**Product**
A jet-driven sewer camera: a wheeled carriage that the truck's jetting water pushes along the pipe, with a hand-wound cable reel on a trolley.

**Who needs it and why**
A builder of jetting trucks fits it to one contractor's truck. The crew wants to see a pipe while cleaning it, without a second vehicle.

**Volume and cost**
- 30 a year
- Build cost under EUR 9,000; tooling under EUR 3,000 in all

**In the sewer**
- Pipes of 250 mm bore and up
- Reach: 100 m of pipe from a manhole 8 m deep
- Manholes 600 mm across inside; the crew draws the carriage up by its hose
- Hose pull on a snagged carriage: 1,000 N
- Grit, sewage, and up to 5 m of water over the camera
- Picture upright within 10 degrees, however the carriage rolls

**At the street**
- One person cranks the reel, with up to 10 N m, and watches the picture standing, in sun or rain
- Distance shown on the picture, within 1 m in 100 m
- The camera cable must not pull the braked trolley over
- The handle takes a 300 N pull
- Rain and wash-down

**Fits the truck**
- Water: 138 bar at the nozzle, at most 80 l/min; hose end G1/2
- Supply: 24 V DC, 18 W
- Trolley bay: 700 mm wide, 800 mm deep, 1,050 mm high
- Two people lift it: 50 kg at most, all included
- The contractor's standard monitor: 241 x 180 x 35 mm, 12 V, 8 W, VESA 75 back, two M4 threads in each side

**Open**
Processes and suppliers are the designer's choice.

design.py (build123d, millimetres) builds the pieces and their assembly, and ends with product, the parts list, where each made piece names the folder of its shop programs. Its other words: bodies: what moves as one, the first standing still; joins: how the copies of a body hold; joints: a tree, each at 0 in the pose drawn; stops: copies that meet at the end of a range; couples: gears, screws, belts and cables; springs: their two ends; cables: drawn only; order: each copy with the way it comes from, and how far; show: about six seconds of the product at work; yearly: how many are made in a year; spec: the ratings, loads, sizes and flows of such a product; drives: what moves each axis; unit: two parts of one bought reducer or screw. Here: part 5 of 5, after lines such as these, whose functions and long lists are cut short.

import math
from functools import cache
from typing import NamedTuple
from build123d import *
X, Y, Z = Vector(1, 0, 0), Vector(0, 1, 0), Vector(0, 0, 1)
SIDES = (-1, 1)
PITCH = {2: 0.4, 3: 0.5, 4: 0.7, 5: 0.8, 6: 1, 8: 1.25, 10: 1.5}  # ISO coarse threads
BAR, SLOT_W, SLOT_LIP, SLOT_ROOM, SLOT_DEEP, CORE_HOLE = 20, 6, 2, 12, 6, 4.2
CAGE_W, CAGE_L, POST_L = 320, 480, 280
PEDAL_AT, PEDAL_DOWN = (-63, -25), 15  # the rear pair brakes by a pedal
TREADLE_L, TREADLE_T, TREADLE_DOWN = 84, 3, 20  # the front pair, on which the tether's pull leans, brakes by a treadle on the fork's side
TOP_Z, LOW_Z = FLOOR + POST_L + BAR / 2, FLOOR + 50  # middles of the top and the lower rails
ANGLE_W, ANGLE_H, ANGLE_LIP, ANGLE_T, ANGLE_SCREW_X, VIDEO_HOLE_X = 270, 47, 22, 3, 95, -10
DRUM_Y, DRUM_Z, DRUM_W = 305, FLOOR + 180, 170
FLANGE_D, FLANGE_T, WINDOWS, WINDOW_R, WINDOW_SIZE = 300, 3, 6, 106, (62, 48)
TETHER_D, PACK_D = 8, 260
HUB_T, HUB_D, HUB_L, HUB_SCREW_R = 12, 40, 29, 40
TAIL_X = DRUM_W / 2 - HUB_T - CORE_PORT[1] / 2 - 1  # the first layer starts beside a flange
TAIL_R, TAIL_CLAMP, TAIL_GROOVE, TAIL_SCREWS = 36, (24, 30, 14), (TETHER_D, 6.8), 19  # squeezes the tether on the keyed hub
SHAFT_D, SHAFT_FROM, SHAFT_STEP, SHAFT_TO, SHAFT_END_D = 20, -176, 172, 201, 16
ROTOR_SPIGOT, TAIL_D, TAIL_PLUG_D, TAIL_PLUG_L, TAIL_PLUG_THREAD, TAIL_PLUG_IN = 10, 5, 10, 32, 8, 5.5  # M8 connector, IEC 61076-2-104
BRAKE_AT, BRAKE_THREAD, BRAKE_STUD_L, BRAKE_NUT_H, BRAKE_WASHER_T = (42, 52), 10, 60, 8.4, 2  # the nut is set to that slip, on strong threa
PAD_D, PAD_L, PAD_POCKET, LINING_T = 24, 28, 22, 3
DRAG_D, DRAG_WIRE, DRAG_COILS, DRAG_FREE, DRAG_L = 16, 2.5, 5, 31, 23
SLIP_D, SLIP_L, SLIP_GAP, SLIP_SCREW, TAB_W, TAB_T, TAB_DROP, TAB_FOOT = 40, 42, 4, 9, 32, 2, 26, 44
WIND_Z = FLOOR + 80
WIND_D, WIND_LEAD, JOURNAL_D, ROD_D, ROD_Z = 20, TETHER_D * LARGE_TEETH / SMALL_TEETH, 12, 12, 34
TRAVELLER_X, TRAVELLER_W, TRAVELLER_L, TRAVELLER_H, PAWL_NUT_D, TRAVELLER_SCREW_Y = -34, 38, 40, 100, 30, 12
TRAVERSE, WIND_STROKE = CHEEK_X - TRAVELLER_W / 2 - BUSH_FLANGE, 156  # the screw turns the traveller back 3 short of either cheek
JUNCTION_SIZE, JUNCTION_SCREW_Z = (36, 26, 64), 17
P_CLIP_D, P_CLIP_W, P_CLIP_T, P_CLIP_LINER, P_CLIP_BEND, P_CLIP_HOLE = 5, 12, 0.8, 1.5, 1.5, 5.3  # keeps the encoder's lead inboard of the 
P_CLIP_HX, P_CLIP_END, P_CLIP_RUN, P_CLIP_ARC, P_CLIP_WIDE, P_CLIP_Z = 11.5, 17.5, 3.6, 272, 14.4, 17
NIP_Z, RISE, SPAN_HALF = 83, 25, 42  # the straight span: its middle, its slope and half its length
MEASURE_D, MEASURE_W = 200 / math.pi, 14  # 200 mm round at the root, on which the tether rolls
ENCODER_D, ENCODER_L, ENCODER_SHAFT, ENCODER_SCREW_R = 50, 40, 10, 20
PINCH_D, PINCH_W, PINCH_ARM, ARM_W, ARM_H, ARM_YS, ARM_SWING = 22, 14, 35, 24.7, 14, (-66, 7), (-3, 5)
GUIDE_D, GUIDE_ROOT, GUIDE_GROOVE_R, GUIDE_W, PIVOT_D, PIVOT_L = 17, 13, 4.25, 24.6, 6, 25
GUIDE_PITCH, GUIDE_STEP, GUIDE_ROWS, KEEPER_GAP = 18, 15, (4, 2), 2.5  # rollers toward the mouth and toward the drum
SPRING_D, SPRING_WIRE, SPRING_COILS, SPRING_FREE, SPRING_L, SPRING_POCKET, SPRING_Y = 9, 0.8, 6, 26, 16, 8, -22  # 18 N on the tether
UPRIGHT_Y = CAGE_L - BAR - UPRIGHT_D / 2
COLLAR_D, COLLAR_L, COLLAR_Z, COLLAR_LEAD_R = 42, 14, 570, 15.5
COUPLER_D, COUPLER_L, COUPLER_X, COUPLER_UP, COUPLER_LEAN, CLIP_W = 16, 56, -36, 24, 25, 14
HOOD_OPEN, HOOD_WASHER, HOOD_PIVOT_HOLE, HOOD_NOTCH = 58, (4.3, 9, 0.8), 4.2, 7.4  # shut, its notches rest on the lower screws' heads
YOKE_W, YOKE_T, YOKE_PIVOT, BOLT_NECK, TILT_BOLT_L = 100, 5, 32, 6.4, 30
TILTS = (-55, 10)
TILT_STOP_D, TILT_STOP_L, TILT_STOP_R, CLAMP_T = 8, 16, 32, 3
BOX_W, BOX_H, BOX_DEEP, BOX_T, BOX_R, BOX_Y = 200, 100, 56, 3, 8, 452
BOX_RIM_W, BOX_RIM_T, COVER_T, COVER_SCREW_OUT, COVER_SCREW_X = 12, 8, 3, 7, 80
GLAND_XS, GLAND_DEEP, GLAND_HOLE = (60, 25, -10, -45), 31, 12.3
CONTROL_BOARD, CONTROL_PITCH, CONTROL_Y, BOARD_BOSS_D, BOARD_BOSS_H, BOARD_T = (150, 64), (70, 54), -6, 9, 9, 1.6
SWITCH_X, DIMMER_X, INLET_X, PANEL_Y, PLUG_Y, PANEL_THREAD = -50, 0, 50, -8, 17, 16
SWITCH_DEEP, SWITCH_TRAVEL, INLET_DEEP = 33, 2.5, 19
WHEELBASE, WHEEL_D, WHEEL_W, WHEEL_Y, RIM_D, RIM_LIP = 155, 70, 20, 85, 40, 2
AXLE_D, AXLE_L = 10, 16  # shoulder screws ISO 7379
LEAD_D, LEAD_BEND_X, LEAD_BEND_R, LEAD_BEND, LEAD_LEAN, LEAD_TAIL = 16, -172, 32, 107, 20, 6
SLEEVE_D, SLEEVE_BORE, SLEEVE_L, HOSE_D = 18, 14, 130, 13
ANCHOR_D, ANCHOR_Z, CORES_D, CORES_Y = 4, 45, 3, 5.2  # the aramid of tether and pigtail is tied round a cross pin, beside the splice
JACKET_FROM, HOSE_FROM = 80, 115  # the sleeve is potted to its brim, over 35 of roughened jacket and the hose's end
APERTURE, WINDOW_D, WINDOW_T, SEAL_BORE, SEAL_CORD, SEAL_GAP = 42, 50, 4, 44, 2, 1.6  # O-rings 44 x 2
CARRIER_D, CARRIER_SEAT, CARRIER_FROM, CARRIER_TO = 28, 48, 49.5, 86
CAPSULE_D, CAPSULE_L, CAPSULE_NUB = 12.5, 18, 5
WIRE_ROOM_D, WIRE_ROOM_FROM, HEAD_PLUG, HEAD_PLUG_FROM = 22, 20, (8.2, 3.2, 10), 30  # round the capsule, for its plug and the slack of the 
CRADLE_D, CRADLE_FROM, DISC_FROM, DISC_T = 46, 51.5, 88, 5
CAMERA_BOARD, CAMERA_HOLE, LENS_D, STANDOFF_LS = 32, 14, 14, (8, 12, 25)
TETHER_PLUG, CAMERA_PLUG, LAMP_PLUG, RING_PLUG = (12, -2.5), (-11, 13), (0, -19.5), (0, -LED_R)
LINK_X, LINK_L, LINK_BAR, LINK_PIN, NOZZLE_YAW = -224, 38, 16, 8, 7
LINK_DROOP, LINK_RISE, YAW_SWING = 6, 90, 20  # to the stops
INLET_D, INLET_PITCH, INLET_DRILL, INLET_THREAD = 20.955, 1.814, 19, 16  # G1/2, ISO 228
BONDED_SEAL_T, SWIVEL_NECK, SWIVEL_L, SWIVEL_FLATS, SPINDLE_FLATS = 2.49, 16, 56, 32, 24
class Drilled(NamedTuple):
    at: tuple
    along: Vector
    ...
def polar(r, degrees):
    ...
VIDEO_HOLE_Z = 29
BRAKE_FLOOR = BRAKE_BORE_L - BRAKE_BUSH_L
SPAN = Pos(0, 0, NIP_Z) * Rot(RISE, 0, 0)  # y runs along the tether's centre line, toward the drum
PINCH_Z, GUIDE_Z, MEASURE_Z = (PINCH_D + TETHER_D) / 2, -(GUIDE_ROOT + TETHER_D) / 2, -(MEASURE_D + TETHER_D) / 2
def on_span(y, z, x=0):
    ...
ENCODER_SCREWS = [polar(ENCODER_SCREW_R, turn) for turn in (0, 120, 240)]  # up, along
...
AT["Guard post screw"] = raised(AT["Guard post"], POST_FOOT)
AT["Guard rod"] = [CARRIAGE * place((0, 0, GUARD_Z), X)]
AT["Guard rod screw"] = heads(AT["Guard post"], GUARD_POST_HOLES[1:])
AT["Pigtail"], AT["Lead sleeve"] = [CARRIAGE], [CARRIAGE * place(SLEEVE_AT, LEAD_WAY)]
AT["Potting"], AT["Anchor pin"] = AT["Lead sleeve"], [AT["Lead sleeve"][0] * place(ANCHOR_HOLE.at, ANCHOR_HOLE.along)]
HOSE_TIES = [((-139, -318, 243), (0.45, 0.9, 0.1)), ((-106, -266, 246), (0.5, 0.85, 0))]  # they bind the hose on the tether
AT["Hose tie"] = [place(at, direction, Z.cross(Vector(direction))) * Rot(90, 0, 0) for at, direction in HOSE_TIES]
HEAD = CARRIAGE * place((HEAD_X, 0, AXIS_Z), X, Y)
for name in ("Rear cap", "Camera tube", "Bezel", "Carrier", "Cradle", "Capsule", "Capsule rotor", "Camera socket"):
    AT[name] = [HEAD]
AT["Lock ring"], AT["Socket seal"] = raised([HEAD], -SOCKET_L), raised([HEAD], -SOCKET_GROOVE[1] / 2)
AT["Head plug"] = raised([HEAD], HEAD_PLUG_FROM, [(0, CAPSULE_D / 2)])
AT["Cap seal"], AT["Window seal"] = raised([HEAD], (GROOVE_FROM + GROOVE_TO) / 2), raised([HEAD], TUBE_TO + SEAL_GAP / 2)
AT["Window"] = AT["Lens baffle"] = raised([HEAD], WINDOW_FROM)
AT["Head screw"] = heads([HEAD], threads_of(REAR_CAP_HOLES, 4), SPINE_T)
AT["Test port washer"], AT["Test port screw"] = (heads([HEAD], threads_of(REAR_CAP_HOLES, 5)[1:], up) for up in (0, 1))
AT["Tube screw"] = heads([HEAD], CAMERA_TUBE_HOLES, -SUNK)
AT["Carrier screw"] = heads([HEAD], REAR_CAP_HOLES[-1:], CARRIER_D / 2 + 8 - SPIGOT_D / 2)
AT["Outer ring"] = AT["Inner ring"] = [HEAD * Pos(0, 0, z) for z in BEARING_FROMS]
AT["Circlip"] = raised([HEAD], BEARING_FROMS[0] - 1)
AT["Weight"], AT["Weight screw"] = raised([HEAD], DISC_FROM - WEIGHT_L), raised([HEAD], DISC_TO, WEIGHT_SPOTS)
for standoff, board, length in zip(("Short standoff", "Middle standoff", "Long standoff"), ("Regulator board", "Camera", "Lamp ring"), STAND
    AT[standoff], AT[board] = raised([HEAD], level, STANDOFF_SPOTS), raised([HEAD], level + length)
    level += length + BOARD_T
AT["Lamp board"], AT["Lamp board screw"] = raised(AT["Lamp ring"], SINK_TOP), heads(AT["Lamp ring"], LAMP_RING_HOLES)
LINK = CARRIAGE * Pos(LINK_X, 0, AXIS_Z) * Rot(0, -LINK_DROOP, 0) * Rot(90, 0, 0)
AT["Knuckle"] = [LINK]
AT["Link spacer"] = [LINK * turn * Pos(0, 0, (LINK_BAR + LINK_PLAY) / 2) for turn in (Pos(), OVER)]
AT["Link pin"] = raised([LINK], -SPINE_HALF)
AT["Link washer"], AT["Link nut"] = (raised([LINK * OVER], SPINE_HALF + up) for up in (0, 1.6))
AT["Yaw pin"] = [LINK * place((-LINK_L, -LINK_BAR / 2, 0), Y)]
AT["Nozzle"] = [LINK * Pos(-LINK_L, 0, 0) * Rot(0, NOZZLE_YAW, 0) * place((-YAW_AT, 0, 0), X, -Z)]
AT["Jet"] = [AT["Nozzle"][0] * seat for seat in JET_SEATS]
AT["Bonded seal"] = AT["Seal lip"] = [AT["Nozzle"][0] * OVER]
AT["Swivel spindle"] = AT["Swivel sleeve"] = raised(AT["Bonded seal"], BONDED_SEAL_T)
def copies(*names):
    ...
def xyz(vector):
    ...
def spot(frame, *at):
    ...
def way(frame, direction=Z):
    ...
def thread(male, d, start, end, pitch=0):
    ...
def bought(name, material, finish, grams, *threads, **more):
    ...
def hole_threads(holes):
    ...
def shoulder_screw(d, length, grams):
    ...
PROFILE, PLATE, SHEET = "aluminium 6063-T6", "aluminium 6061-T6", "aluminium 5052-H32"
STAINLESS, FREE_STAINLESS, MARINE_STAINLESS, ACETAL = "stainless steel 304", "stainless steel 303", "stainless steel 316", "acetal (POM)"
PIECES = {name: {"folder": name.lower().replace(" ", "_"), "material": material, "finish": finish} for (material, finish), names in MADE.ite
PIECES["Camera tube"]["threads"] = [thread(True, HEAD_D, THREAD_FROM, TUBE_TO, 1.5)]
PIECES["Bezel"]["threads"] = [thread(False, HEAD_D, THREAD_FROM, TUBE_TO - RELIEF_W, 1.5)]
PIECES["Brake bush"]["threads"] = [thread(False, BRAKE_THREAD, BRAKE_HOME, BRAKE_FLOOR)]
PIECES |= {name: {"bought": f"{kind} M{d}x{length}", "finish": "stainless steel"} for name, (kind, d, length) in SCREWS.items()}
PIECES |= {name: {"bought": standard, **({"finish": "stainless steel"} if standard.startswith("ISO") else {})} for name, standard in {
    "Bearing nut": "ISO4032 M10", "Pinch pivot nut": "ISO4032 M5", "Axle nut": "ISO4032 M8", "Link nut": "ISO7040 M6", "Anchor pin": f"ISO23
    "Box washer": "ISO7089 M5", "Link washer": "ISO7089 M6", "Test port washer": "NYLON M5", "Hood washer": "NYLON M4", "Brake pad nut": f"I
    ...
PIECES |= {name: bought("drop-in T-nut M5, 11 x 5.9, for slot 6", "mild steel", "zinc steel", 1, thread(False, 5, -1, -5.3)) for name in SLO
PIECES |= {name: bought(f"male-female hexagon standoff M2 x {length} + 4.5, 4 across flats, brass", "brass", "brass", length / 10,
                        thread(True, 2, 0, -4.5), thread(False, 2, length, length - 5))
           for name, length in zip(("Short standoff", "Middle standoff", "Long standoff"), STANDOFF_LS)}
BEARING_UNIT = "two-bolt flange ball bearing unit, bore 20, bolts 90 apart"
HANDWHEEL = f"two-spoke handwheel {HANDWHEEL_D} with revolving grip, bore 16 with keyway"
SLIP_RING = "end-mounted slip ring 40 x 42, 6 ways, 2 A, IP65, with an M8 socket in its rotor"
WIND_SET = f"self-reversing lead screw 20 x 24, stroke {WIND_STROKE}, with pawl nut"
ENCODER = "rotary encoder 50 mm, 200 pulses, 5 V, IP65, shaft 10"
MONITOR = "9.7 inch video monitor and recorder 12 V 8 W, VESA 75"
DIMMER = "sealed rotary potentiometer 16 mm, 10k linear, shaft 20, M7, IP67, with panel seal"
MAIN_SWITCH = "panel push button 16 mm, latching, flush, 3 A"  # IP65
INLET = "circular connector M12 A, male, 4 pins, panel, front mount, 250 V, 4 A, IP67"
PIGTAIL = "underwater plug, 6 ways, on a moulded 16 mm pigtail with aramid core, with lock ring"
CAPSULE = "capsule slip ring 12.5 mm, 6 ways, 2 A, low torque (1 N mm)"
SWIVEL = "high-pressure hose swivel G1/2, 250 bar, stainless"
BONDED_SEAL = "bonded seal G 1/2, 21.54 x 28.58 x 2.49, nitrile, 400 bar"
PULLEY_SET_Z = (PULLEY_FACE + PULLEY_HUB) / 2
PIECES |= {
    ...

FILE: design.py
    "Tail plug": bought("circular connector M8, male, 6 pins, straight, moulded on a 5 mm lead, 10 x 32, 1.5 A, IP67", "TPU", "black plastic", 6,
                        thread(True, TAIL_PLUG_THREAD, 0, TAIL_PLUG_IN, 1)),
    "Potting": bought("polyurethane potting compound for cable joints", "polyurethane", "black plastic", 12),
    "Hose tie": bought("black outdoor cable tie, 4.8 wide, UV-stabilised nylon", "pa66", "black plastic", 1.45),
    "Handle strap": bought("hook-and-loop cable strap 13 x 150", "fabric", "black fabric", 1.2),
    "Brake lining": bought(f"friction lining disc {PAD_D} x {LINING_T}, moulded, for wet or dry running", "bakelite", "#3a342e plastic", 2.6),
    "Drum key": bought("parallel key DIN6885 A 6 x 6 x 20, stainless A4", MARINE_STAINLESS, "stainless steel", 5.3),
    "Handwheel key": bought("parallel key DIN6885 A 5 x 5 x 20, stainless A4", MARINE_STAINLESS, "stainless steel", 3.7),
    "Handwheel": bought(HANDWHEEL, "PA6-GF30", "#2b2d31 plastic", 780),
    "Crank grip": bought(HANDWHEEL, "PA6-GF30", "#2b2d31 plastic", 35),
    "Bearing housing": bought(BEARING_UNIT, "cast iron", "grey paint", 388),
    "Bearing collar": bought(BEARING_UNIT, "stainless steel 420", "stainless steel", 72, *hole_threads(COLLAR_GRUBS)),
    "Brake knob": bought(f"star knob 63, M{BRAKE_THREAD}x{BRAKE_STUD_L} stainless stud, DIN 6336", "PA6-GF30", "black plastic", 103, thread(True, BRAKE_THREAD, 0, -BRAKE_STUD_L)),
    "Tilt knob": bought("star knob 32, M6 threaded bush, DIN 6336", "PA6-GF30", "black plastic", 13, thread(False, 6, 0, 12)),
    "Tilt bolt": bought(f"carriage bolt DIN 603 M6 x {TILT_BOLT_L}, A2", STAINLESS, "stainless steel", 8.7, thread(True, 6, -12, -TILT_BOLT_L)),
    "Slip ring": bought(SLIP_RING, PLATE, "black anodised aluminium", 120,
                        *(thread(False, 4, (s * SLIP_SCREW, 0, SLIP_GAP + SLIP_L), (s * SLIP_SCREW, 0, SLIP_GAP + SLIP_L - 8)) for s in SIDES)),
    "Slip ring rotor": bought(SLIP_RING, STAINLESS, "stainless steel", 35, thread(False, TAIL_PLUG_THREAD, -ROTOR_SPIGOT, TAIL_PLUG_IN + 1 - ROTOR_SPIGOT, 1)),
    "Small pulley": bought("timing pulley HTD 5M, 24 teeth, 9 mm belt, bore 20, keyway", PLATE, "black anodised aluminium", 40,
                           thread(False, 5, (0, SHAFT_D / 2, PULLEY_SET_Z), (0, 16, PULLEY_SET_Z))),
    "Large pulley": bought("timing pulley HTD 5M, 72 teeth, 9 mm belt, bore 12", PLATE, "black anodised aluminium", 390,
                           thread(False, 5, (0, JOURNAL_D / 2, PULLEY_SET_Z), (0, 16, PULLEY_SET_Z))),
    "Belt": bought("timing belt round-tooth 5 mm, 9 wide, endless, 775 long, 155 teeth", "rubber", "black rubber", 24, flexible=True),
    "Wind screw": bought(WIND_SET, "stainless steel 420", "stainless steel", 480),
    "Pawl nut": bought(WIND_SET, "phosphor bronze", "bronze", 120),
    "Cheek bush": bought("flanged plain bush 12 x 14 x 9, flange 20, plastic", "filled pa6 with solid lubricant", "dark grey plastic", 0.8),
    "Traveller bush": bought("flanged plain bush 12 x 14 x 15, flange 20, plastic", "filled pa6 with solid lubricant", "dark grey plastic", 1.1),
    "Junction box": bought("potted junction box 36 x 26 x 64, 4 ways, IP67", "ABS", "black plastic", 60),
    "Encoder": bought(ENCODER, PLATE, "#566270 paint", 150, *hole_threads(Drilled((x, y, 0), Z, 3, 7) for x, y in ENCODER_SCREWS)),
    "Encoder shaft": bought(ENCODER, STAINLESS, "stainless steel", 30),
    "Axle": shoulder_screw(AXLE_D, AXLE_L, 24), "Link pin": shoulder_screw(LINK_PIN, 40, 23), "Tilt stop": shoulder_screw(TILT_STOP_D, TILT_STOP_L, 13),
    "Pinch pivot": shoulder_screw(PIVOT_D, PIVOT_L, 9), "Guide pivot": shoulder_screw(PIVOT_D, PIVOT_L, 9),
    "Monitor": bought(MONITOR, "ABS", "black plastic", 850, *hole_threads(MONITOR_SIDE_HOLES + MONITOR_BACK_HOLES)),
    "Screen": bought(MONITOR, "glass", "#15181c plastic", 150),
    "Coupler": bought("inline coupler, 4 ways, keyed, IP67, mated pair", "brass", "nickel", 38),
    "Gland nut": bought("thin panel nut M12x1.5, hexagon 15, 2.8 thick, brass", "brass", "nickel", 2.3, thread(False, 12, 0, 2.8, 1.5)),
    "Main switch": bought(MAIN_SWITCH, STAINLESS, "stainless steel", 13.7, thread(True, PANEL_THREAD, 0, -15, 1)),
    "Switch button": bought(MAIN_SWITCH, STAINLESS, "stainless steel", 2.3),
    "Switch nut": bought("thin panel nut M16x1, hexagon 18, 3 thick, brass", "brass", "nickel", 2.4, thread(False, PANEL_THREAD, 0, 3, 1)),
    "Supply socket": bought(INLET, "brass", "nickel", 21, thread(True, PANEL_THREAD, 0, -15, 1.5)),
    "Supply socket nut": bought("thin panel nut M16x1.5, hexagon 19, 3 thick, brass", "brass", "nickel", 2.8, thread(False, PANEL_THREAD, 0, 3, 1.5)),
    "Dimmer": bought(DIMMER, "zinc steel", "zinc steel", 6.5, thread(True, 7, 1, 7, 0.75)),
    "Dimmer shaft": bought(DIMMER, "aluminium", "aluminium", 1.6),
    "Dimmer nut": bought("thin panel nut M7x0.75, hexagon 10, 2 thick, brass", "brass", "nickel", 0.8, thread(False, 7, 0, 2, 0.75)),
    "Dimmer knob": bought("control knob for shaft 6 mm, 20 x 16, black", "ABS", "black plastic", 3),
    "Camera socket": bought("underwater bulkhead socket, 6 ways, keyed, M12 x 1.5 stem, with a lead of 130", "brass", "black rubber", 55,
                            thread(True, 12, 0, SOCKET_THREAD, 1.5), thread(True, LEAD_D, -SOCKET_L, -SOCKET_L - SOCKET_NOSE, 1)),
    "Pigtail": bought(PIGTAIL, "rubber CR", "black rubber", 85),
    "Lock ring": bought(PIGTAIL, ACETAL, "#a8503c plastic", 4, thread(False, LEAD_D, 0, -SOCKET_NOSE, 1)),
    "Capsule": bought(CAPSULE, "PC", "black plastic", 6), "Capsule rotor": bought(CAPSULE, "PC", "black plastic", 1),
    "Head plug": bought("wire-to-wire connector, 1.0 mm pitch, 6 ways, keyed, 1 A, mated pair", "pa66", "white plastic", 0.3),
    "Circlip": bought("shaft circlip DIN 471 12 x 1, groove 11.5 x 1.1", "spring steel", "blackened spring steel", 0.5, flexible=True),
    "Camera": bought("board camera 32 x 32, 12 V 1 W, with M12 lens 2.8 mm", "FR4", "black plastic", 16),
    "Window": bought(f"sapphire window {WINDOW_D} x {WINDOW_T}", "glass", "clear", 31),
    "Jet": bought("ceramic jet insert M6, 1.2 mm, 250 bar", MARINE_STAINLESS, "stainless steel", 1.2, thread(True, 6, -0.5, -8)),
    "Bonded seal": bought(BONDED_SEAL, "zinc steel", "zinc steel", 3.6), "Seal lip": bought(BONDED_SEAL, "rubber NBR", "black rubber", 0.3),
    "Swivel spindle": bought(SWIVEL, MARINE_STAINLESS, "stainless steel", 115, thread(True, INLET_D, 0, -14, INLET_PITCH)),
    "Swivel sleeve": bought(SWIVEL, MARINE_STAINLESS, "stainless steel", 175, thread(False, INLET_D, SWIVEL_L, SWIVEL_L - INLET_THREAD, INLET_PITCH)),
}

BODIES = {
    "trolley": copies("Front base"),
    "drum": copies("Drum shaft", "Drum core", "Drum hub", "Drum flange", "Flange screw", "Core screw", "Hub set screw", "Drum key", "Handwheel key", "Tether line",
                   "Tail clamp", "Tail clamp screw", "Tail plug", "Rotor screw",
                   "Small pulley", "Small pulley screw", "Handwheel", "End washer", "Handwheel screw", "Bearing collar", "Bearing grub screw", "Slip ring rotor"),
    "crank grip": copies("Crank grip"),
    "brake": copies("Brake knob", "Brake pad nut", "Brake washer"),
    "brake pad": copies("Brake pad", "Brake lining", "Brake spring"),
    "wind screw": copies("Wind screw", "Large pulley", "Large pulley screw"),
    "traveller": copies("Traveller", "Traveller bush", "Pawl nut", "Pawl nut screw", "Counter bracket", "Counter screw", "Encoder", "Encoder screw",
                        "Pinch pivot", "Pinch pivot nut", "Spring screw", "Guide pivot", "Guide pivot nut", "Fairlead plate", "Fairlead post", "Fairlead screw",
                        "Lead clip", "Lead clip liner", "Lead clip washer", "Lead clip screw"),
    "measuring wheel": copies("Measuring wheel", "Measuring wheel screw", "Encoder shaft"),
    "pinch arm": copies("Pinch arm", "Pinch pin", "Pinch spring"),
    "pinch roller": copies("Pinch roller"),
    "monitor": copies("Monitor", "Screen", "Monitor yoke", "Yoke screw", "Tilt bolt", "Tilt knob", "Tilt washer", "Tilt stop", "Tilt stop nut",
                      "Clamp plate", "Hood screw", "Hood washer", "Hood rest screw"),
    "hood": copies("Hood", "Hood pad"),
    "main switch": copies("Switch button"),
    "dimmer": copies("Dimmer shaft", "Dimmer knob"),
    "carriage": copies("Deck", "Spine", "Deck screw", "Deck nut", "Grip foot screw", "Side rail", "Wing screw", "Cross tie", "Cross tie screw", "Axle", "Axle nut",
                       "Grip base", "Grip cap", "Grip screw", "Guard post", "Guard post screw", "Guard rod", "Guard rod screw", "Pigtail", "Lock ring", "Lead sleeve",
                       "Anchor pin", "Potting", "Lens baffle",
                       "Rear cap", "Camera tube", "Bezel", "Carrier", "Capsule", "Head plug", "Camera socket", "Socket seal", "Cap seal", "Window seal", "Window", "Head screw",
                       "Test port washer", "Test port screw", "Tube screw", "Carrier screw", "Outer ring", "Link spacer", "Link pin", "Link washer", "Link nut"),
    "cradle": copies("Cradle", "Inner ring", "Circlip", "Weight", "Weight screw", "Capsule rotor", "Short standoff", "Middle standoff", "Long standoff",
                     "Regulator board", "Camera", "Lamp ring", "Lamp board", "Lamp board screw"),
    "link": copies("Knuckle", "Yaw pin"),
    "nozzle": copies("Nozzle", "Jet", "Bonded seal", "Seal lip", "Swivel spindle"),
    "swivel": copies("Swivel sleeve"),
}
WHEELS = [f"{side} {axle} wheel" for side in ("right", "left") for axle in ("rear", "middle", "front")]
BODIES |= {wheel: [f"Wheel hub-{k}", f"Tyre-{k}"] for k, wheel in enumerate(WHEELS, 1)}
ROLLERS = [(name, k + 1) for name in ("Fairlead roller", "Guide roller") for k in range(len(AT[name]))]
BODIES |= {f"{name.lower()} {k}": [f"{name}-{k}"] for name, k in ROLLERS}
SWIVELS = [(kind, k, f"{kind.lower()} {k}") for kind in CASTOR_KINDS for k in (1, 2)]
for kind, k, body in SWIVELS:
    BODIES |= {body: [f"{kind} fork-{k}"], f"wheel of {body}": [f"{kind} centre-{k}", f"{kind} tyre-{k}"]}
BODIES |= {f"pedal {k}": [f"Braked castor pedal-{k}"] for k in (1, 2)} | {f"treadle {k}": [f"Castor treadle-{k}"] for k in (1, 2)}


def joint(name, on, frame, moves=None, kind="hinge", axis=Z, **more):
    return {"name": name, "type": kind, "on": on, "moves": moves or name, "at": spot(frame, 0, 0, 0), "axis": way(frame, axis), **more}


def pairs(name, others, how):
    return [[copy, other, how] for copy, other in zip(copies(name), others)]


BRAKE_OFF, RUN, REACH = 1620, 600, 120000  # backed off so far, the brake only keeps the drum from overrunning
PAD_PLAY = DRAG_L - PAD_POCKET
BRAKE_OUT = (CAGE_W / 2 - DRUM_W / 2 - FLANGE_T - LINING_T - PAD_L - PAD_PLAY - BRAKE_WASHER_T - BRAKE_NUT_H + BRAKE_FLOOR) / PITCH[BRAKE_THREAD] * 360

JOINTS = [
    # The carriage rolls freely along the pipe, pushed by its jets, as far as the tether reaches
    joint("travel", "trolley", CARRIAGE, "carriage", "slide", X, range=[0, REACH], loose=True),
    *(joint(wheel, "carriage", at, axis=Z * (1 if "left" in wheel else -1)) for wheel, at in zip(WHEELS, AT["Tyre"])),
    joint("levelling", "carriage", HEAD * Pos(0, 0, CARRIER_TO), "cradle", holds_by="load"),  # its own brass weight keeps it upright
    # The nozzle's weight lays the knuckle's heel on the spine's floor; the hose lifts it, and swings the nozzle between its shoulders.
    joint("link", "carriage", LINK, axis=-Z, range=[0, LINK_DROOP + LINK_RISE], holds_by="load"),
    joint("nozzle", "link", AT["Yaw pin"][0] * Pos(0, 0, LINK_BAR / 2), range=[s * YAW_SWING - NOZZLE_YAW for s in SIDES], holds_by="load"),
    joint("swivel", "nozzle", AT["Swivel sleeve"][0]),
    joint("brake", "trolley", AT["Brake bush"][0], kind="screw", pitch=PITCH[BRAKE_THREAD], range=[0, BRAKE_OUT]),
    joint("brake pad", "trolley", AT["Brake pad"][0], kind="slide", range=[0, PAD_PLAY]),
    joint("drum", "trolley", DRUM, after={"brake": BRAKE_OFF}, holds_by=["Brake lining-1", "Drum flange-1"]),
    joint("crank grip", "drum", AT["Crank grip"][0]),
    joint("wind screw", "trolley", WIND),
    # The range runs from cheek to cheek; in use the pawl reverses inside it
    joint("traverse", "trolley", AT["Traveller"][0], "traveller", "slide", range=[-TRAVERSE - TRAVELLER_X, TRAVERSE - TRAVELLER_X]),
    joint("measuring wheel", "traveller", AT["Measuring wheel"][0]),
    joint("pinch arm", "traveller", AT["Pinch arm"][0], axis=-X, range=list(ARM_SWING), holds_by="load"),  # its spring presses it on the tether
    joint("pinch roller", "pinch arm", AT["Pinch roller"][0]),
    *(joint(f"{name.lower()} {k}", "traveller", AT[name][k - 1]) for name, k in ROLLERS),
    joint("monitor tilt", "trolley", AT["Tilt knob"][0], "monitor", range=list(TILTS), holds_by=["Friction washer-1", "Monitor yoke-1"]),
    joint("hood", "monitor", AT["Hood washer"][0], range=[0, HOOD_OPEN], holds_by=["Hood washer-1", "Hood-1"]),
    joint("main switch", "trolley", AT["Main switch"][0], kind="slide", axis=-Z, range=[0, SWITCH_TRAVEL]),
    joint("dimmer", "trolley", AT["Dimmer"][0], range=[-150, 150]),
    *(joint(body, "trolley", AT[f"{kind} plate"][k - 1]) for kind, k, body in SWIVELS),
    *(joint(f"wheel of {body}", body, AT[f"{kind} tyre"][k - 1]) for kind, k, body in SWIVELS),
    *(joint(f"pedal {k}", f"braked castor {k}", at, range=[0, PEDAL_DOWN], holds_by=[f"Braked castor pedal-{k}", f"Braked castor fork-{k}"])
      for k, at in enumerate(AT["Braked castor pedal"], 1)),
    *(joint(f"treadle {k}", f"castor {k}", at, range=[0, TREADLE_DOWN], holds_by=[f"Castor treadle-{k}", f"Castor fork-{k}"]) for k, at in enumerate(AT["Castor treadle"], 1)),
]
JOINS = [
    *pairs("End cap", 2 * copies("Left top rail") + 2 * copies("Right top rail"), "press"),
    *pairs("Cheek bush", copies("Wind cheek"), "press"), *pairs("Traveller bush", 4 * copies("Traveller"), "press"),
    *pairs("Board insert", 6 * copies("Control box"), "press"), *pairs("Cover insert", 8 * copies("Control box"), "press"),  # set hot
    *pairs("Handle strap", 2 * copies("Handle bar"), "tie"),
    *pairs("Warning sign", ["Front guard-1", "Side guard-2"], "glue"),
    *pairs("Tyre", copies("Wheel hub"), "press"),  # stretched over the rim into its groove
    *pairs("Outer ring", 2 * copies("Carrier"), "glue"), *pairs("Inner ring", 2 * copies("Cradle"), "glue"),  # low-strength retaining compound
    ["Pinch pin-1", "Pinch arm-1", "press"], ["Anchor pin-1", "Lead sleeve-1", "press"],
    ["Brake lining-1", "Brake pad-1", "glue"], ["Lens baffle-1", "Window-1", "glue"], ["Box gasket-1", "Control box-1", "glue"], ["Potting-1", "Lead sleeve-1", "glue"],
    ["Yaw pin-1", "Knuckle-1", "press"], ["Dimmer knob-1", "Dimmer shaft-1", "press"], ["Tether line-1", "Drum core-1", "linked"],
    ["Grommet-1", "Rear angle-1", "snap"], ["Circlip-1", "Cradle-1", "snap"],
    ["Coupler-1", "Coupler clip-1", "glue"],  # only its socket half, so that the monitor's plug pulls out
    ["Coupler clip-1", "Handle bar-1", "glue"], ["Hood pad-1", "Hood-1", "glue"],
    *pairs("Friction washer", 2 * copies("Monitor arm"), "glue"), ["Lead sleeve-1", "Pigtail-1", "glue"], ["Capsule rotor-1", "Cradle-1", "glue"],
    ["Lamp board-1", "Lamp ring-1", "glue"],  # heat-conducting epoxy
    ["Head plug-1", "Capsule-1", "glue"],  # only the capsule's half
    ["Grip cap-1", "Pigtail-1", "clamp"],
]


def chosen(name, numbers):
    return [(f"{name}-{k}", AT[name][k - 1]) for k in numbers or range(1, len(AT[name]) + 1)]


def fit(name, travel=0, *numbers, side=Z, unit=()):
    """One step a copy, which comes from a side of its own; a screw comes along its axis."""
    travel = travel or SCREWS[name][2] + 2
    return [{"put": [copy, *(copy.replace(name, part) for part in unit)], "from": way(at, side), "travel": travel} for copy, at in chosen(name, numbers)]


def drop_in(name, *numbers):
    """Hammer nuts go in along the groove's mouth, and turn across it."""
    return [{"put": [copy], "turn": {"at": spot(at, 0, 0, 0), "axis": way(at), "angle": 90}, "from": way(at), "travel": 8} for copy, at in chosen(name, numbers)]


def first(*names):
    return [{"put": list(names)}]


def group(name, steps, direction, travel):
    return [{"group": name, "steps": steps}, {"put": [f"@{name}"], "from": xyz(direction), "travel": travel}]


def side_frame(k):
    posts, screws = (2 * k - 1, 2 * k), range(4 * k - 3, 4 * k + 1)
    steps = first(f"Lower rail-{k}") + fit("Mid post", 20, k) + fit("Mid post screw", 0, k) + fit("Corner post", 20, *posts, side=X) + fit("Lower rail screw", 0, *screws)
    return group(f"side frame {k}", steps, Z, 120)


def bearing_side(k):
    steps = first(f"Bearing plate-{k}") + fit("Bearing housing", 10, k, unit=["Bearing collar"]) + fit("Bearing bolt", 0, 2 * k - 1, 2 * k) + fit("Bearing nut", 15, 2 * k - 1, 2 * k)
    if k == 1:
        steps += fit("Brake bush", 10, side=-Z) + fit("Brake bush screw") + fit("Brake knob", 62) + fit("Brake pad nut", 40, side=-Z)
        steps += fit("Brake washer", 28, side=-Z) + fit("Brake spring", 25, side=-Z) + fit("Brake pad", 25, side=-Z) + fit("Brake lining", 3, side=-Z)
    return group(f"bearing side {k}", steps, X * SIDES[k - 1], 80)


def top_rail(name, k):
    return group(name.lower(), first(f"{name}-1") + drop_in("Plate nut", 4 * k - 1, 4 * k) + drop_in("Bracket nut", 7 + 2 * k), Z, 30)


def end_rail(k):
    return group(f"cross rail {k}", first(f"Cross rail-{k}") + drop_in("Bracket nut", k, k + 4), Z, 30)


def wheeled_rail(k):
    steps = first(f"Side rail-{k}")
    for n in range(3 * k - 2, 3 * k + 1):
        steps += group(f"wheel {n}", first(f"Wheel hub-{n}") + fit("Tyre", 22, n), way(AT["Tyre"][n - 1]), 10) + fit("Axle", 32, n) + fit("Axle nut", 10, n)
    return group(f"side rail {k}", steps, -Z, 40)


FORWARD = way(CARRIAGE, X)
CASTOR_BOLTING = [{"put": [copy], "path": [[0, 0, -12.5], xyz(at.position - CASTORS[k // 4].position + Z * 3)]} for k, (copy, at) in enumerate(chosen("Castor bolt", ()))]
LEVEL_WIND = (
    first("Traveller-1") + fit("Traveller bush", 16) + fit("Wind screw", 170, unit=["Pawl nut"]) + fit("Pawl nut screw") + fit("Guide rod", 130)
    + [step for k in (1, 2) for step in group(f"cheek {k}", first(f"Wind cheek-{k}") + fit("Cheek bush", 10, k), X * SIDES[k - 1], 40)]
    + fit("Guide rod screw") + fit("Large pulley", 25) + fit("Large pulley screw") + fit("Junction box", 10, side=-Y) + fit("Junction box screw")
    + fit("Lead clip", 5, unit=["Lead clip liner"]) + fit("Lead clip washer", 5) + fit("Lead clip screw")
    + fit("Fairlead plate", 10) + fit("Counter bracket", 10) + fit("Counter screw") + fit("Guide roller", 10) + fit("Guide pivot", 36) + fit("Guide pivot nut", 10)
    + fit("Fairlead roller", 10) + fit("Fairlead post", 72) + fit("Fairlead screw")
    + group("pinch arm", first("Pinch arm-1") + fit("Pinch roller", 25, side=Y) + fit("Pinch pin", 26) + fit("Pinch spring", 10), -X, 25)
    + fit("Pinch pivot", 36) + fit("Pinch pivot nut", 10) + fit("Spring screw")
    + fit("Encoder", 25, unit=["Encoder shaft"]) + fit("Encoder screw") + fit("Measuring wheel", 22, side=-Z) + fit("Measuring wheel screw", 8))
# The tether's tail is threaded through the core's port, the slack tail clamp and the shaft while the core is still open at one end.
REEL = (
    first("Drum shaft-1") + fit("Drum key", 8, 1) + fit("Drum hub", 140, 2) + fit("Hub set screw", 0, 2) + fit("Drum flange", 120, 2) + fit("Flange screw", 0, 5, 6, 7, 8)
    + fit("Tail clamp", 5, side=-Z) + fit("Tail clamp screw") + fit("Drum core", 270, side=-Z)
    + fit("Drum hub", 110, 1) + fit("Hub set screw", 0, 1) + fit("Core screw") + fit("Drum flange", 100, 1, side=-Z) + fit("Flange screw", 0, 1, 2, 3, 4)
    + [{"put": ["Tether line-1"], "in_place": "wound"}] + fit("Drum key", 8, 2) + fit("Small pulley", 100, side=-Z) + fit("Small pulley screw")
    + bearing_side(1) + bearing_side(2))
CONTROL_BOX = (
    first("Control box-1") + fit("Board insert", 6) + fit("Cover insert", 8) + fit("Box gasket", 4) + fit("Control board", 55) + fit("Board screw") + fit("Gland", 10) + fit("Gland nut", 8))
BOX_BOLTING = [{"put": [copy], "path": [[0, 0, BOX_H + 30], [0, BOX_DEEP, 0]]} for copy in copies("Box washer", "Box screw")]  # down beside the box, from behind
BOX_COVER = (
    first("Box cover-1") + fit("Main switch", 35, unit=["Switch button"]) + fit("Switch nut", 32) + fit("Supply socket", 21) + fit("Supply socket nut", 18)
    + fit("Dimmer", 22, side=-Z, unit=["Dimmer shaft"])
    + fit("Dimmer nut", 20) + fit("Dimmer knob", 14))
HANDLE = (
    first("Handle bar-1") + fit("Coupler clip", 100, side=-Z) + fit("Coupler", 40) + [{"put": [copy], "in_place": "wound"} for copy in copies("Handle strap")]
    + fit("Elbow", 25, side=X) + fit("Elbow screw", 0, 3, 4) + fit("Elbow nut", 8, 3, 4))
SCREEN_UNIT = (
    first("Monitor-1", "Screen-1") + group("yoke", first("Monitor yoke-1") + fit("Tilt bolt", 32), -SCREEN_WAY, 10) + fit("Yoke screw")
    + fit("Hood washer", 3, 1, 2) + fit("Hood", 170) + fit("Hood washer", 3, 3, 4) + fit("Hood screw") + fit("Hood rest screw") + fit("Hood pad", 5))
CAMERA_CRADLE = (
    first("Cradle-1") + fit("Weight", 40, side=-Z) + fit("Weight screw")
    + group("carrier", first("Carrier-1") + fit("Outer ring", 12, 1, side=-Z, unit=["Inner ring"]) + fit("Outer ring", 6, 2, unit=["Inner ring"]), -Vector(FORWARD), 40)
    + fit("Circlip", 8, side=-Z) + fit("Capsule", 8, side=-Z, unit=["Capsule rotor"]) + fit("Head plug", 5, side=Y)
    + fit("Short standoff", 6) + fit("Regulator board", 5) + fit("Middle standoff", 6) + fit("Camera", 5) + fit("Long standoff", 6)
    + group("lamps", first("Lamp ring-1") + fit("Lamp board", 5), way(HEAD), 32) + fit("Lamp board screw"))
# The socket's lead reaches well out of the rear cap. It is plugged there, and coils round the capsule as the cradle is turned in.
CAMERA_HEAD = (
    first("Rear cap-1") + group("socket", first("Camera socket-1") + fit("Socket seal", 12), -Vector(FORWARD), 12)
    + group("cradle", CAMERA_CRADLE, FORWARD, 36) + fit("Carrier screw", 12) + fit("Cap seal", 100)
    + fit("Camera tube", 106) + fit("Tube screw") + fit("Window seal", 5) + group("window", first("Window-1") + fit("Lens baffle", 5, side=-Z), FORWARD, 12)
    + fit("Bezel", 34) + fit("Test port washer", 3) + fit("Test port screw"))
LEAD_END = first("Pigtail-1", "Lock ring-1") + fit("Lead sleeve", 32) + fit("Anchor pin", 20, side=-Z) + [{"put": ["Potting-1"], "in_place": "poured"}]
PLUGGING = [{"group": "lead end", "steps": LEAD_END}, {"put": ["@lead end"], "path": [xyz(Vector(FORWARD) * -(SOCKET_NOSE + 0.2)), [0, 0, 30]]}]
NOZZLE_UNIT = (
    first("Nozzle-1") + fit("Jet", 10) + fit("Bonded seal", 3, unit=["Seal lip"]) + fit("Swivel spindle", 16, unit=["Swivel sleeve"]) + fit("Knuckle", 25, side=X) + fit("Yaw pin", 18))
CARRIAGE_UNIT = (
    first("Deck-1") + fit("Spine", 10) + fit("Deck screw") + fit("Deck nut", 8) + fit("Grip base", 30) + fit("Grip foot screw") + wheeled_rail(1) + wheeled_rail(2) + fit("Wing screw")
    + [{"put": [copy], "from": [0, 0, -1], "travel": 20} for copy in copies("Cross tie")] + fit("Cross tie screw")
    + group("camera head", CAMERA_HEAD, Z, 60) + fit("Head screw") + PLUGGING + fit("Grip cap", 20) + fit("Grip screw")
    + fit("Guard post", 8) + fit("Guard post screw", 32) + fit("Guard rod", 210) + fit("Guard rod screw") + group("nozzle", NOZZLE_UNIT, -Vector(FORWARD), 30)
    + fit("Link spacer", 25, 1, side=Y) + fit("Link spacer", 25, 2, side=-Y) + fit("Link pin", 53) + fit("Link washer", 12) + fit("Link nut", 12))
ORDER = (
    first("Front base-1") + fit("Foot rail", 10, 1, side=X) + fit("Foot rail screw", 0, 1, 2) + group("level wind", LEVEL_WIND, Z, 30) + fit("Cheek screw")
    + side_frame(1) + side_frame(2) + fit("Rear base", 10, side=-Z) + fit("Post foot screw") + fit("Foot rail", 25, 2, side=Y) + fit("Foot rail screw", 0, 3, 4)
    + fit("Castor plate", 10, side=-Z, unit=["Castor fork", "Castor centre", "Castor tyre", "Castor treadle"])
    + fit("Braked castor plate", 10, side=-Z, unit=[f"Braked castor {part}" for part in ("fork", "centre", "tyre", "pedal")]) + CASTOR_BOLTING
    + fit("Front foot", 10, side=-Z) + fit("Front foot screw")
    + drop_in("Plate nut", 1, 2, 5, 6) + group("reel", REEL, Z, 300)
    + [{"put": ["Belt-1"], "in_place": "wound"}]  # endless: it is hung on the shaft before the bearing goes on, and laid on the pulleys here
    + drop_in("Bracket nut", *range(2, 13, 2)) + fit("Corner bracket", 8, side=X) + fit("Bracket screw", 30, *range(2, 13, 2))
    + top_rail("Left top rail", 1) + top_rail("Right top rail", 2) + fit("Top rail screw") + fit("Plate screw") + fit("Bearing grub screw")
    + end_rail(1) + end_rail(3) + fit("Cross rail", 25, 2, side=X) + fit("Cross rail screw") + fit("Bracket screw", 30, *range(1, 13, 2)) + fit("End cap", 6)
    + drop_in("Skirt nut") + fit("Skirt", 75, side=Y) + fit("Skirt screw")
    + drop_in("Guard sheet nut") + fit("Side guard", 10, 1, side=-Z) + fit("Side guard", 10, 2) + fit("Belt guard", 10) + fit("Guard sheet screw")
    + drop_in("Front guard nut") + fit("Front guard washer", 3) + fit("Front guard", 10) + fit("Front guard screw") + fit("Warning sign", 3)
    + fit("Handwheel key", 8) + fit("Handwheel", 32, unit=["Crank grip"]) + fit("End washer", 5) + fit("Handwheel screw")
    + group("slip ring", first("Slip ring-1", "Slip ring rotor-1") + fit("Tail plug", 8, side=-Z), -X, 40) + fit("Rotor screw")
    + fit("Torque tab", 40, side=-Z) + fit("Tab foot screw") + fit("Slip ring screw")
    + drop_in("Box nut") + group("control box", CONTROL_BOX, Y, 40) + BOX_BOLTING + group("box cover", BOX_COVER, Y, 60) + fit("Cover screw")
    + drop_in("Upright nut") + fit("Upright", 310) + fit("Upright screw") + fit("Lead collar", 305) + fit("Collar screw")
    + group("handle", HANDLE, Z, 35) + fit("Elbow screw", 0, 1, 2) + fit("Elbow nut", 8, 1, 2)
    + drop_in("Angle nut") + group("rear angle", first("Rear angle-1") + fit("Grommet", 8) + fit("Grab handle", 5) + fit("Grab handle screw"), Y, 25) + fit("Angle screw")
    + fit("Monitor arm", 10) + fit("Monitor arm washer", 3) + fit("Monitor arm screw") + fit("Friction washer", 5) + group("screen unit", SCREEN_UNIT, -Y, 27)
    + fit("Clamp plate", 15) + fit("Tilt stop", 28) + fit("Tilt stop nut", 8) + fit("Tilt washer", 12) + fit("Tilt knob", 12)
    + group("carriage", CARRIAGE_UNIT, -Y, 50) + [{"put": [copy], "in_place": "tied"} for copy in copies("Hose tie")])


def through(body, frame, *points):
    """Points of a cable in a frame, each with the way that the cable runs there."""
    return [[body, spot(frame, *at), way(frame, Vector(direction).normalized())] for at, direction in points]


def cable(d, finish, *stretches):
    return {"d": d, "finish": finish, "through": [point for stretch in stretches for point in stretch]}


def over(y, z, d, slope, on=0):
    """Where the tether, rising at a slope, touches the top of a roller of diameter d, and so far on along it."""
    along, up = Y.rotate(Axis.X, slope), Z.rotate(Axis.X, slope)
    return Vector(0, y, z) + up * (d + TETHER_D) / 2 + along * on, along


def cover_wire(x, deep):
    """From a terminal on the cover round a loop to its plug: 180 long, so that the cover can be held aside while it is plugged."""
    z, aside = BOX_DEEP + COVER_T - deep, x - 17
    return through("trolley", BOX, ((x, PANEL_Y, z), -Z), ((x, PANEL_Y + 10, min(z - 7, 26)), (0, 1, 0.15)), ((x - 4, 32, 40), (-0.3, 0, 1)), ((aside, 12, 51), (-0.2, -1, 0)), ((aside, -24, 51), -Y),
                   ((x - 10, -41, 35), (0.5, 0, -1)), ((x, CONTROL_Y - PLUG_Y, BOARD_BOSS_H + BOARD_T), -Z))


def coiled(*stations, r=9):
    """Points of a lead that winds round the head's axis: angle, z, and its rise in a quarter turn."""
    return [((*polar(r, turn), z), (*polar(r * math.pi / 2, turn + 90), rise)) for turn, z, rise in stations]


def into_box(k):
    """Down through a gland to its plug on the control board."""
    x = GLAND_XS[k]
    return through("trolley", BOX, ((x, BOX_H / 2 + 24, GLAND_DEEP), -Y), ((x, CONTROL_Y + PLUG_Y + GLAND_DEEP - PLUG_TOP, GLAND_DEEP), -Y), ((x, CONTROL_Y + PLUG_Y, PLUG_TOP), -Z))


WORLD, PLUG_TOP, GROMMET_Z = Pos(), BOARD_BOSS_H + BOARD_T + 5, TOP_Z - BAR / 2 + VIDEO_HOLE_Z
SLEEVE, REGULATOR = AT["Lead sleeve"][0], AT["Regulator board"][0]
FIRST_ROLLER, TAIL_ROLLER = ((s * SPAN_HALF, GUIDE_Z, GUIDE_ROOT) for s in SIDES)
TO_DRUM = Vector(TRAVELLER_X, DRUM_Y, DRUM_Z) - (COUNTER * SPAN * Pos(0, SPAN_HALF, GUIDE_Z)).position
DRUM_RISE = math.degrees(math.atan2(TO_DRUM.Z, TO_DRUM.Y) + math.asin((PACK_D - GUIDE_ROOT) / 2 / TO_DRUM.length))
HOSE_START, VIDEO_PLUG = over(*FIRST_ROLLER, 3, -35), [((60, 404, z), -Z) for z in (642, 612)]
CLAMPED_X, CLIP_UP = DRUM_W / 2 - HUB_T - TAIL_GROOVE[1] / 2, P_CLIP_T + P_CLIP_LINER + P_CLIP_D / 2
# Rails:
#   24 V, 0.75 A from the truck (32 V charging, 58 V in a load dump): supply socket, 1.5 A resettable fuse, suppressor, main switch and reverse diode.
#   12 V, 1 A from a 60 V converter on the control board: the monitor, by the green lead, the coupler and the black lead.
#   5 V, 0.6 A from a 72 V converter on the control board: the counter chip, the dimmer and the encoder, by the junction box.
#   20 V, 0.35 A from a 60 V converter on the control board, which limits its own current and heat in a short, and is fused at 0.5 A: down the tether, by both
#   slip rings and the head plug, to the regulator board, which gives the camera 12 V, and to the lamp board, which takes 0.26 A.
#   The lamps' return comes back on a core of its own to the dimmer's transistor, which draws a smooth current and shuts off if that core is shorted to the supply;
#   the video comes back on the coax, and goes on by the yellow lead. The main switch cuts all of it. The jets have no electrics: the truck's dump valve stops them.
# The first six cables and the wound line are one tether: potted cores, potted jacket, hose-clad end, red first length, anchored end and stripped tail
CABLES = [
    cable(CORES_D, "black plastic", through("carriage", SLEEVE, ((0, CORES_Y, LEAD_END_L), CORES_WAY), ((0, 0, JACKET_FROM), CORES_WAY))),
    cable(TETHER_D, "#b8432f rubber", through("carriage", SLEEVE, ((0, 0, JACKET_FROM), Z), ((0, 0, HOSE_FROM), Z))),
    cable(HOSE_D, "black rubber", through("carriage", SLEEVE, ((0, 0, HOSE_FROM), Z), ((0, 0, SLEEVE_L), Z)),
          through("trolley", WORLD, *HOSE_TIES), through("traveller", COUNTER * SPAN, HOSE_START)),
    cable(TETHER_D, "#b8432f rubber", through("traveller", COUNTER * SPAN, HOSE_START, over(*FIRST_ROLLER, 0), over(*TAIL_ROLLER, 0)),
          through("trolley", Pos(TRAVELLER_X, 0, 0), over(DRUM_Y, DRUM_Z, PACK_D, DRUM_RISE))),
    cable(TETHER_D, "#3f9a3c rubber", through("drum", DRUM, ((58, 27, TAIL_X), (0.2, -1, 0)), ((43, -21, TAIL_X + 1), (-1, -1, 0)), ((14, -TAIL_R, CLAMPED_X), -X), ((-14, -TAIL_R, CLAMPED_X), -X))),

    cable(TAIL_D, "#3f9a3c rubber", through("drum", DRUM, ((-14, -TAIL_R, CLAMPED_X), -X), ((-40, -6, 56), (0, 1, -0.5)), ((-8, 32, 24), (1, 0.1, -0.7)), ((26, 10, -18), (0.1, -0.7, -1)),
                                       ((17, 0, -42), (-1, 0, -1.4)), ((0, 0, -82), -Z)), through("drum", AT["Tail plug"][0], ((0, 0, TAIL_PLUG_IN - TAIL_PLUG_L), Z))),
    cable(6, "black rubber", through("trolley", WORLD, ((-200, DRUM_Y + SLIP_D / 2, DRUM_Z), Y), ((-185, 470, 350), (0.3, 1, 0)), ((-80, 505, 350), (1, -0.2, 0))), into_box(1)),
    # From its clip on the traveller the encoder's lead hangs in a loop, which lets the traveller run from end to end and never reaches the pulley.
    cable(5, "black rubber", through("traveller", COUNTER, (on_span(-ENCODER_D / 2, MEASURE_Z, 46), -Y.rotate(Axis.X, RISE)), ((37, -27, 16), (-0.3, -0.1, -1)), ((26, -26, -7), (-0.8, 0, -1))),
          through("traveller", AT["Lead clip"][0], *(((0, s * P_CLIP_WIDE / 2, CLIP_UP), Y) for s in SIDES)),
          through("trolley", WORLD, ((-2, 31, 219), (1, 0, -0.7)), ((24, 29, 190), -Z), ((2, 29, 168), -X), ((-70, 28, 168), -X), ((-96, 26, WIND_Z - JUNCTION_SIZE[2] / 2), Z))),
    cable(5, "black rubber", through("trolley", WORLD, ((-116, 28, WIND_Z - JUNCTION_SIZE[2] / 2), -Z), ((-126, 62, 176), Y), ((-134, 300, 200), Y), ((-135, 462, 225), (0.1, 1, 0.5)),
                                     ((-120, 490, 305), (0.4, 0.15, 1)), ((-10, 515, 365), X)), into_box(3)),
    cable(6, "#3f9a3c rubber", through("trolley", AT["Coupler"][0], ((0, 0, 0), -Z)),
          through("trolley", WORLD, ((-104, 430, 906), (-1, -0.2, -0.4)), ((-128, 426, 860), (-0.2, 0.1, -1)), ((-135.5, UPRIGHT_Y - 4, 740), -Z), ((-135.5, UPRIGHT_Y, COLLAR_Z + COLLAR_L), -Z),
                  ((-135.5, UPRIGHT_Y, COLLAR_Z), -Z), ((-168, 470, 490), (-0.2, 0.4, -1)), ((-130, 500, 400), (1, 0, -0.8))), into_box(0)),
    cable(6, "black rubber", through("trolley", AT["Coupler"][0], ((0, 0, COUPLER_L), Z)),
          through("trolley", WORLD, ((42, 434, 888), (0, -0.2, -1)), ((0, 434, 860), -X), ((-70, 432, 868), (-1, -0.2, 0.2)), ((-105, 400, 868), (-0.6, -1, -0.5)), ((-125, 340, 800), (0.1, -0.6, -0.8))),
          through("monitor", AT["Monitor"][0], ((-30, 62, 0), Z))),
    # The monitor's own video tail leaves high on its back and hangs in a bow, which the whole tilt only slackens; the thick stretch is its in-line BNC plug
    cable(5, "black rubber", through("monitor", AT["Monitor"][0], ((60, 62, 0), -Z)), through("trolley", WORLD, ((-32, 370, 740), -Z), ((8, 386, 692), (1, 0.4, -0.5)), VIDEO_PLUG[0])),
    cable(12, "black plastic", through("trolley", WORLD, *VIDEO_PLUG)),
    cable(5, "#c9a92c rubber", through("trolley", WORLD, VIDEO_PLUG[1], ((40, 414, 552), (-0.5, 0.3, -1)), ((VIDEO_HOLE_X, 466, GROMMET_Z), Y), ((VIDEO_HOLE_X, 488, GROMMET_Z), Y), ((0, 520, 430), -Z)), into_box(2)),
    *(cable(2, finish, cover_wire(x0 + dx, deep))
      for x0, deep, cores in ((SWITCH_X, SWITCH_DEEP, ("red", "red")), (INLET_X, INLET_DEEP, ("red", "black")), (DIMMER_X, COVER_T + 9, ("red", "yellow", "black")))
      for dx, finish in ((2.5 * (k - (len(cores) - 1) / 2), f"{colour} plastic") for k, colour in enumerate(cores))),
    # The six wires of the socket, and those of the capsule, lie side by side as ribbons, and meet in the head plug.
    cable(1, "black plastic", through("carriage", HEAD, ((0, 0, SOCKET_THREAD - 8), Z), ((0, 0, SOCKET_THREAD), Z), ((-4, 0.5, WIRE_ROOM_FROM + 1), (-1.5, -1.5, 1)),
                                      *coiled((250, 26, 4), (0, 27, 0), (90, 27, 0), (180, 29, 4), (270, 38, 11), (0, 46, 0))),
          through("carriage", AT["Head plug"][0], ((0, HEAD_PLUG[1] / 2, HEAD_PLUG[2]), -Z))),
    cable(1, "black plastic", through("carriage", AT["Head plug"][0], ((0, HEAD_PLUG[1] / 2, 0), -Z), ((0, -2.3, -4), -Y)), through("carriage", HEAD, ((0, 0, CARRIER_SEAT - CAPSULE_L), Z))),
    cable(2, "black plastic", through("cradle", HEAD, ((0, 0, CRADLE_FROM + 5), Z)), through("cradle", REGULATOR, ((0, 0, BOARD_T + 3), Z), ((TETHER_PLUG[0] / 2, TETHER_PLUG[1] / 2, 10.8), (*TETHER_PLUG, 0)), ((*TETHER_PLUG, BOARD_T + 3), -Z))),
    cable(1.5, "red plastic", through("cradle", REGULATOR, ((*CAMERA_PLUG, BOARD_T + 3), Z), ((*CAMERA_PLUG, BOARD_T + STANDOFF_LS[1]), Z))),
    cable(1.5, "red plastic", through("cradle", REGULATOR, ((*LAMP_PLUG, BOARD_T + 3), Z), ((*LAMP_PLUG, 18), Z)), through("cradle", AT["Lamp board"][0], ((*RING_PLUG, -3), Z))),
]


def rolling(distance):
    """The carriage so far out, with all that the floor and the tether turn."""
    drum, wheel, measure, pinch, guide = (round(math.degrees(2 * distance / d)) for d in (PACK_D, WHEEL_D, MEASURE_D, PINCH_D, GUIDE_ROOT))
    return {"travel": distance, **dict.fromkeys(WHEELS, wheel), "drum": drum, "crank grip": -drum, "measuring wheel": measure, "pinch roller": -pinch,
            **dict.fromkeys(("guide roller 1", f"guide roller {GUIDE_ROWS[0] + 1}"), -guide)}


product = {
    "name": "Jet-driven sewer camera with reel trolley",
    "yearly": 30,
    "pieces": PIECES,
    "bodies": BODIES,
    "joins": JOINS,
    "joints": JOINTS,
    "drives": [],  # no controller moves an axis: the truck's water pushes the carriage, and the reel is cranked by hand
    "stops": [{"joint": "traverse", "at": s * TRAVERSE - TRAVELLER_X, "between": [f"Traveller bush-{2 * k - 1}", f"Wind cheek-{k}"]} for k, s in enumerate(SIDES, 1)]
    + [{"joint": "monitor tilt", "at": tilt, "between": ["Tilt stop-1", "Monitor arm-1"]} for tilt in TILTS]
    + [{"joint": "hood", "at": at, "between": ["Hood-1", other]} for at, other in ((0, "Hood rest screw-1"), (HOOD_OPEN, "Monitor-1"))]
    + [{"joint": "link", "at": lift, "between": ["Knuckle-1", "Spine-1"]} for lift in (0, LINK_DROOP + LINK_RISE)]
    + [{"joint": "nozzle", "at": s * YAW_SWING - NOZZLE_YAW, "between": ["Nozzle-1", "Knuckle-1"]} for s in SIDES]
    + [{"joint": "brake", "at": 0, "between": ["Brake knob-1", "Brake bush-1"]}, {"joint": "brake", "at": BRAKE_OUT, "between": ["Brake pad nut-1", "Brake bush-1"]}]
    + [{"joint": "brake pad", "at": 0, "between": ["Brake lining-1", "Drum flange-1"]}, {"joint": "brake pad", "at": PAD_PLAY, "between": ["Brake pad-1", "Brake washer-1"]}],
    "couples": [
        {"follows": "wind screw", "drive": "drum", "between": ["Large pulley-1", "Small pulley-1"], "belt": "Belt-1"},
        # One stroke; at its end the pawl crosses into the other groove, and the ratio changes sign
        {"follows": "traverse", "drive": "wind screw", "ratio": WIND_LEAD / 360, "between": ["Pawl nut-1", "Wind screw-1"], "unit": True},
    ],
    "springs": [{"copy": f"{name}-1", "from": [foot, spot(AT[name][0], 0, 0, 0)], "to": [head, spot(AT[name][0], 0, 0, length)]}
                for name, foot, head, length in (("Pinch spring", "pinch arm", "traveller", SPRING_L), ("Brake spring", "brake pad", "brake", DRAG_L))],
    "cables": CABLES,
    "order": ORDER,
    "show": [
        {"move": {"brake": BRAKE_OFF, "monitor tilt": -15, "hood": 45, "treadle 1": TREADLE_DOWN, "treadle 2": TREADLE_DOWN, "pedal 1": PEDAL_DOWN, "pedal 2": PEDAL_DOWN}, "seconds": 0.8},
        {"move": {"main switch": SWITCH_TRAVEL}, "seconds": 0.2},
        {"light": True, "seconds": 0.2},
        {"move": {"nozzle": -NOZZLE_YAW}, "seconds": 0.3},  # the hose lines the nozzle up, and the water comes on
        {"move": {**rolling(RUN), "swivel": 180, "levelling": 12}, "seconds": 2},
        {"move": {"link": 2 * LINK_DROOP}, "seconds": 0.2},  # the hose is drawn in
        {"move": {**rolling(0), "swivel": 0, "levelling": 0}, "seconds": 2},
        {"move": {"link": 60}, "seconds": 0.4},  # and up the manhole
        {"move": {"brake": 0, "monitor tilt": 0, "hood": 0, "link": 0, "nozzle": 0, "main switch": 0}, "seconds": 0.7},
    ],
    "spec": {
        "grams": 46000,
        "volts": 24, "watts": 18,
        "mates": [["Swivel sleeve-1", "G1/2"], ["Monitor yoke-1", "VESA 75"]],
        "loads": [{"in": "Nozzle-1", "bar": 138}, {"joint": "drum", "newton_metres": 10},
                  {"on": "Handle bar-1", "newtons": 300, "way": [0, -1, 0]},
                  {"on": "Swivel sleeve-1", "newtons": 1000, "way": way(LINK, -X)}],  # the hose pulls a snagged carriage back, and the link lines up with it
        "flows": [{"of": "water", "bar": 138, "in": spot(AT["Swivel sleeve"][0], 0, 0, SWIVEL_L - 4), "out": spot(AT["Jet"][0], 0, 0, -2), "bore": 1}],
    },
}
